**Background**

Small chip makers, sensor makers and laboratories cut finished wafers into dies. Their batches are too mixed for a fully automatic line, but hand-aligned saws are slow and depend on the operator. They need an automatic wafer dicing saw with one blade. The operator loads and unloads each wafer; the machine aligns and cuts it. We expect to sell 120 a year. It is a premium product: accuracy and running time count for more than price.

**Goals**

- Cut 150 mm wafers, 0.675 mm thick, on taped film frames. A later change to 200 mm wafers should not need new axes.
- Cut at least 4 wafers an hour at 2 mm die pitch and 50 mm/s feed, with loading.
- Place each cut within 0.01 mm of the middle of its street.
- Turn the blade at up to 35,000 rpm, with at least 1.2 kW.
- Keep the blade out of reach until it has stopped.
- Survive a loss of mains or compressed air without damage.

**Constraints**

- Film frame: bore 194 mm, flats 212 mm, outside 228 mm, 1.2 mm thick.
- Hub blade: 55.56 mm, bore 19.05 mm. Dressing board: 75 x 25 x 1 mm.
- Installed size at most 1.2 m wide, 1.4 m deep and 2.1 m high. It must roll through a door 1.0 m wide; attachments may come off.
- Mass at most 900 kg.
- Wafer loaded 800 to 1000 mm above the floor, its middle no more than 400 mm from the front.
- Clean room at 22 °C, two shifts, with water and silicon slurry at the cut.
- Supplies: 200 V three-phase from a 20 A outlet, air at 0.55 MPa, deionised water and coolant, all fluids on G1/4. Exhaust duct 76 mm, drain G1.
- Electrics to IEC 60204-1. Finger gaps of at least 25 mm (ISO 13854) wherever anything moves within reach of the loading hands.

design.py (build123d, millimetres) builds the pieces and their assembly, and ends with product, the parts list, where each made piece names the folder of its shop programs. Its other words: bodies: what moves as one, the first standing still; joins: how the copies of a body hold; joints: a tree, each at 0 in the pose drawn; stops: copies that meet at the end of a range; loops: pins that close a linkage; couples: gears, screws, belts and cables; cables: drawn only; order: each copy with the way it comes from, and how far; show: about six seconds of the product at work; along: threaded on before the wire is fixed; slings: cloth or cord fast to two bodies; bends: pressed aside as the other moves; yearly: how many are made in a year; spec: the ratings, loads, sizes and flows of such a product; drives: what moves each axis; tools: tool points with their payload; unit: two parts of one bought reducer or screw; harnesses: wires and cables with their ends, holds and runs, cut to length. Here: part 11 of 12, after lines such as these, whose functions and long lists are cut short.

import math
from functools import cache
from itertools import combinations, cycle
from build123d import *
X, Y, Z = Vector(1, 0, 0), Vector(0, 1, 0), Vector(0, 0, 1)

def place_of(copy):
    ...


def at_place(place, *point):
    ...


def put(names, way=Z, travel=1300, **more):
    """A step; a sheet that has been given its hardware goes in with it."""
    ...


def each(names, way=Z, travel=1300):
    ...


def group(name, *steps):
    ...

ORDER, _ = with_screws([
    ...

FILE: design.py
    group("scrap box", put("Scrap box back"), put("Drawer runner"), put("Scrap box shell", X), *each(["Drain stub", "Drain elbow"], -Y), put("Drain coupling", -Z)),
    put("@scrap box", X),
    group("drawer", put("Scrap basket"), put("Drawer front", Y), put("Drawer seal", -Y), put("Bow handle-3", Y)), put("@drawer", Y), put(["Drawer catch", "Catch hook"], Y),
    group("lid", put("Scrap lid"), put("Bow handle-2")), put("@lid"),
    put(["Tower pole", "Tower body", "Green lens", "Amber lens", "Red lens", "Tower ring", "Tower cap"]), put(["Monitor stand", "Monitor"]), put("Supply hose", path=[[0, 0, 20], [-400, 0, 0]]),
])


def joint(name, kind, on, moves, at, axis, span=None, **more):
    return {"name": name, "type": kind, "on": on, "moves": moves, "at": list(at.position if isinstance(at, Location) else at), "axis": list(axis),
            **({"range": list(span)} if span else {}), **more}


def cable(d, finish, *through):
    return {"d": d, "finish": finish, "through": [[body, [round(v, 2) for v in at], [round(v, 4) for v in way]] for body, at, way in through]}


def hose_end(d, finish, elbow, *points):
    """From the mouth of an elbow at the utility ports, round corners in the elbow's own coordinates."""
    points = [Vector(at_place(place_of(elbow), *point)) for point in ((-30, 0, 27), *points)]
    legs = [b - a for a, b in zip(points, points[1:])]
    room = [0.95 * leg.length / max((k > 0) + (k < len(legs) - 1), 1) for k, leg in enumerate(legs)]
    backs, through = [0, *[min(2 * d, *pair) for pair in zip(room, room[1:])], 0], []
    for k, leg in enumerate(legs):
        way = leg.normalized()
        through += [("frame", points[k] + way * backs[k], way), ("frame", points[k + 1] - way * backs[k + 1], way)]
    return cable(d, finish, *through)


product = {
    "name": "Automatic wafer dicing saw",
    "yearly": 120,
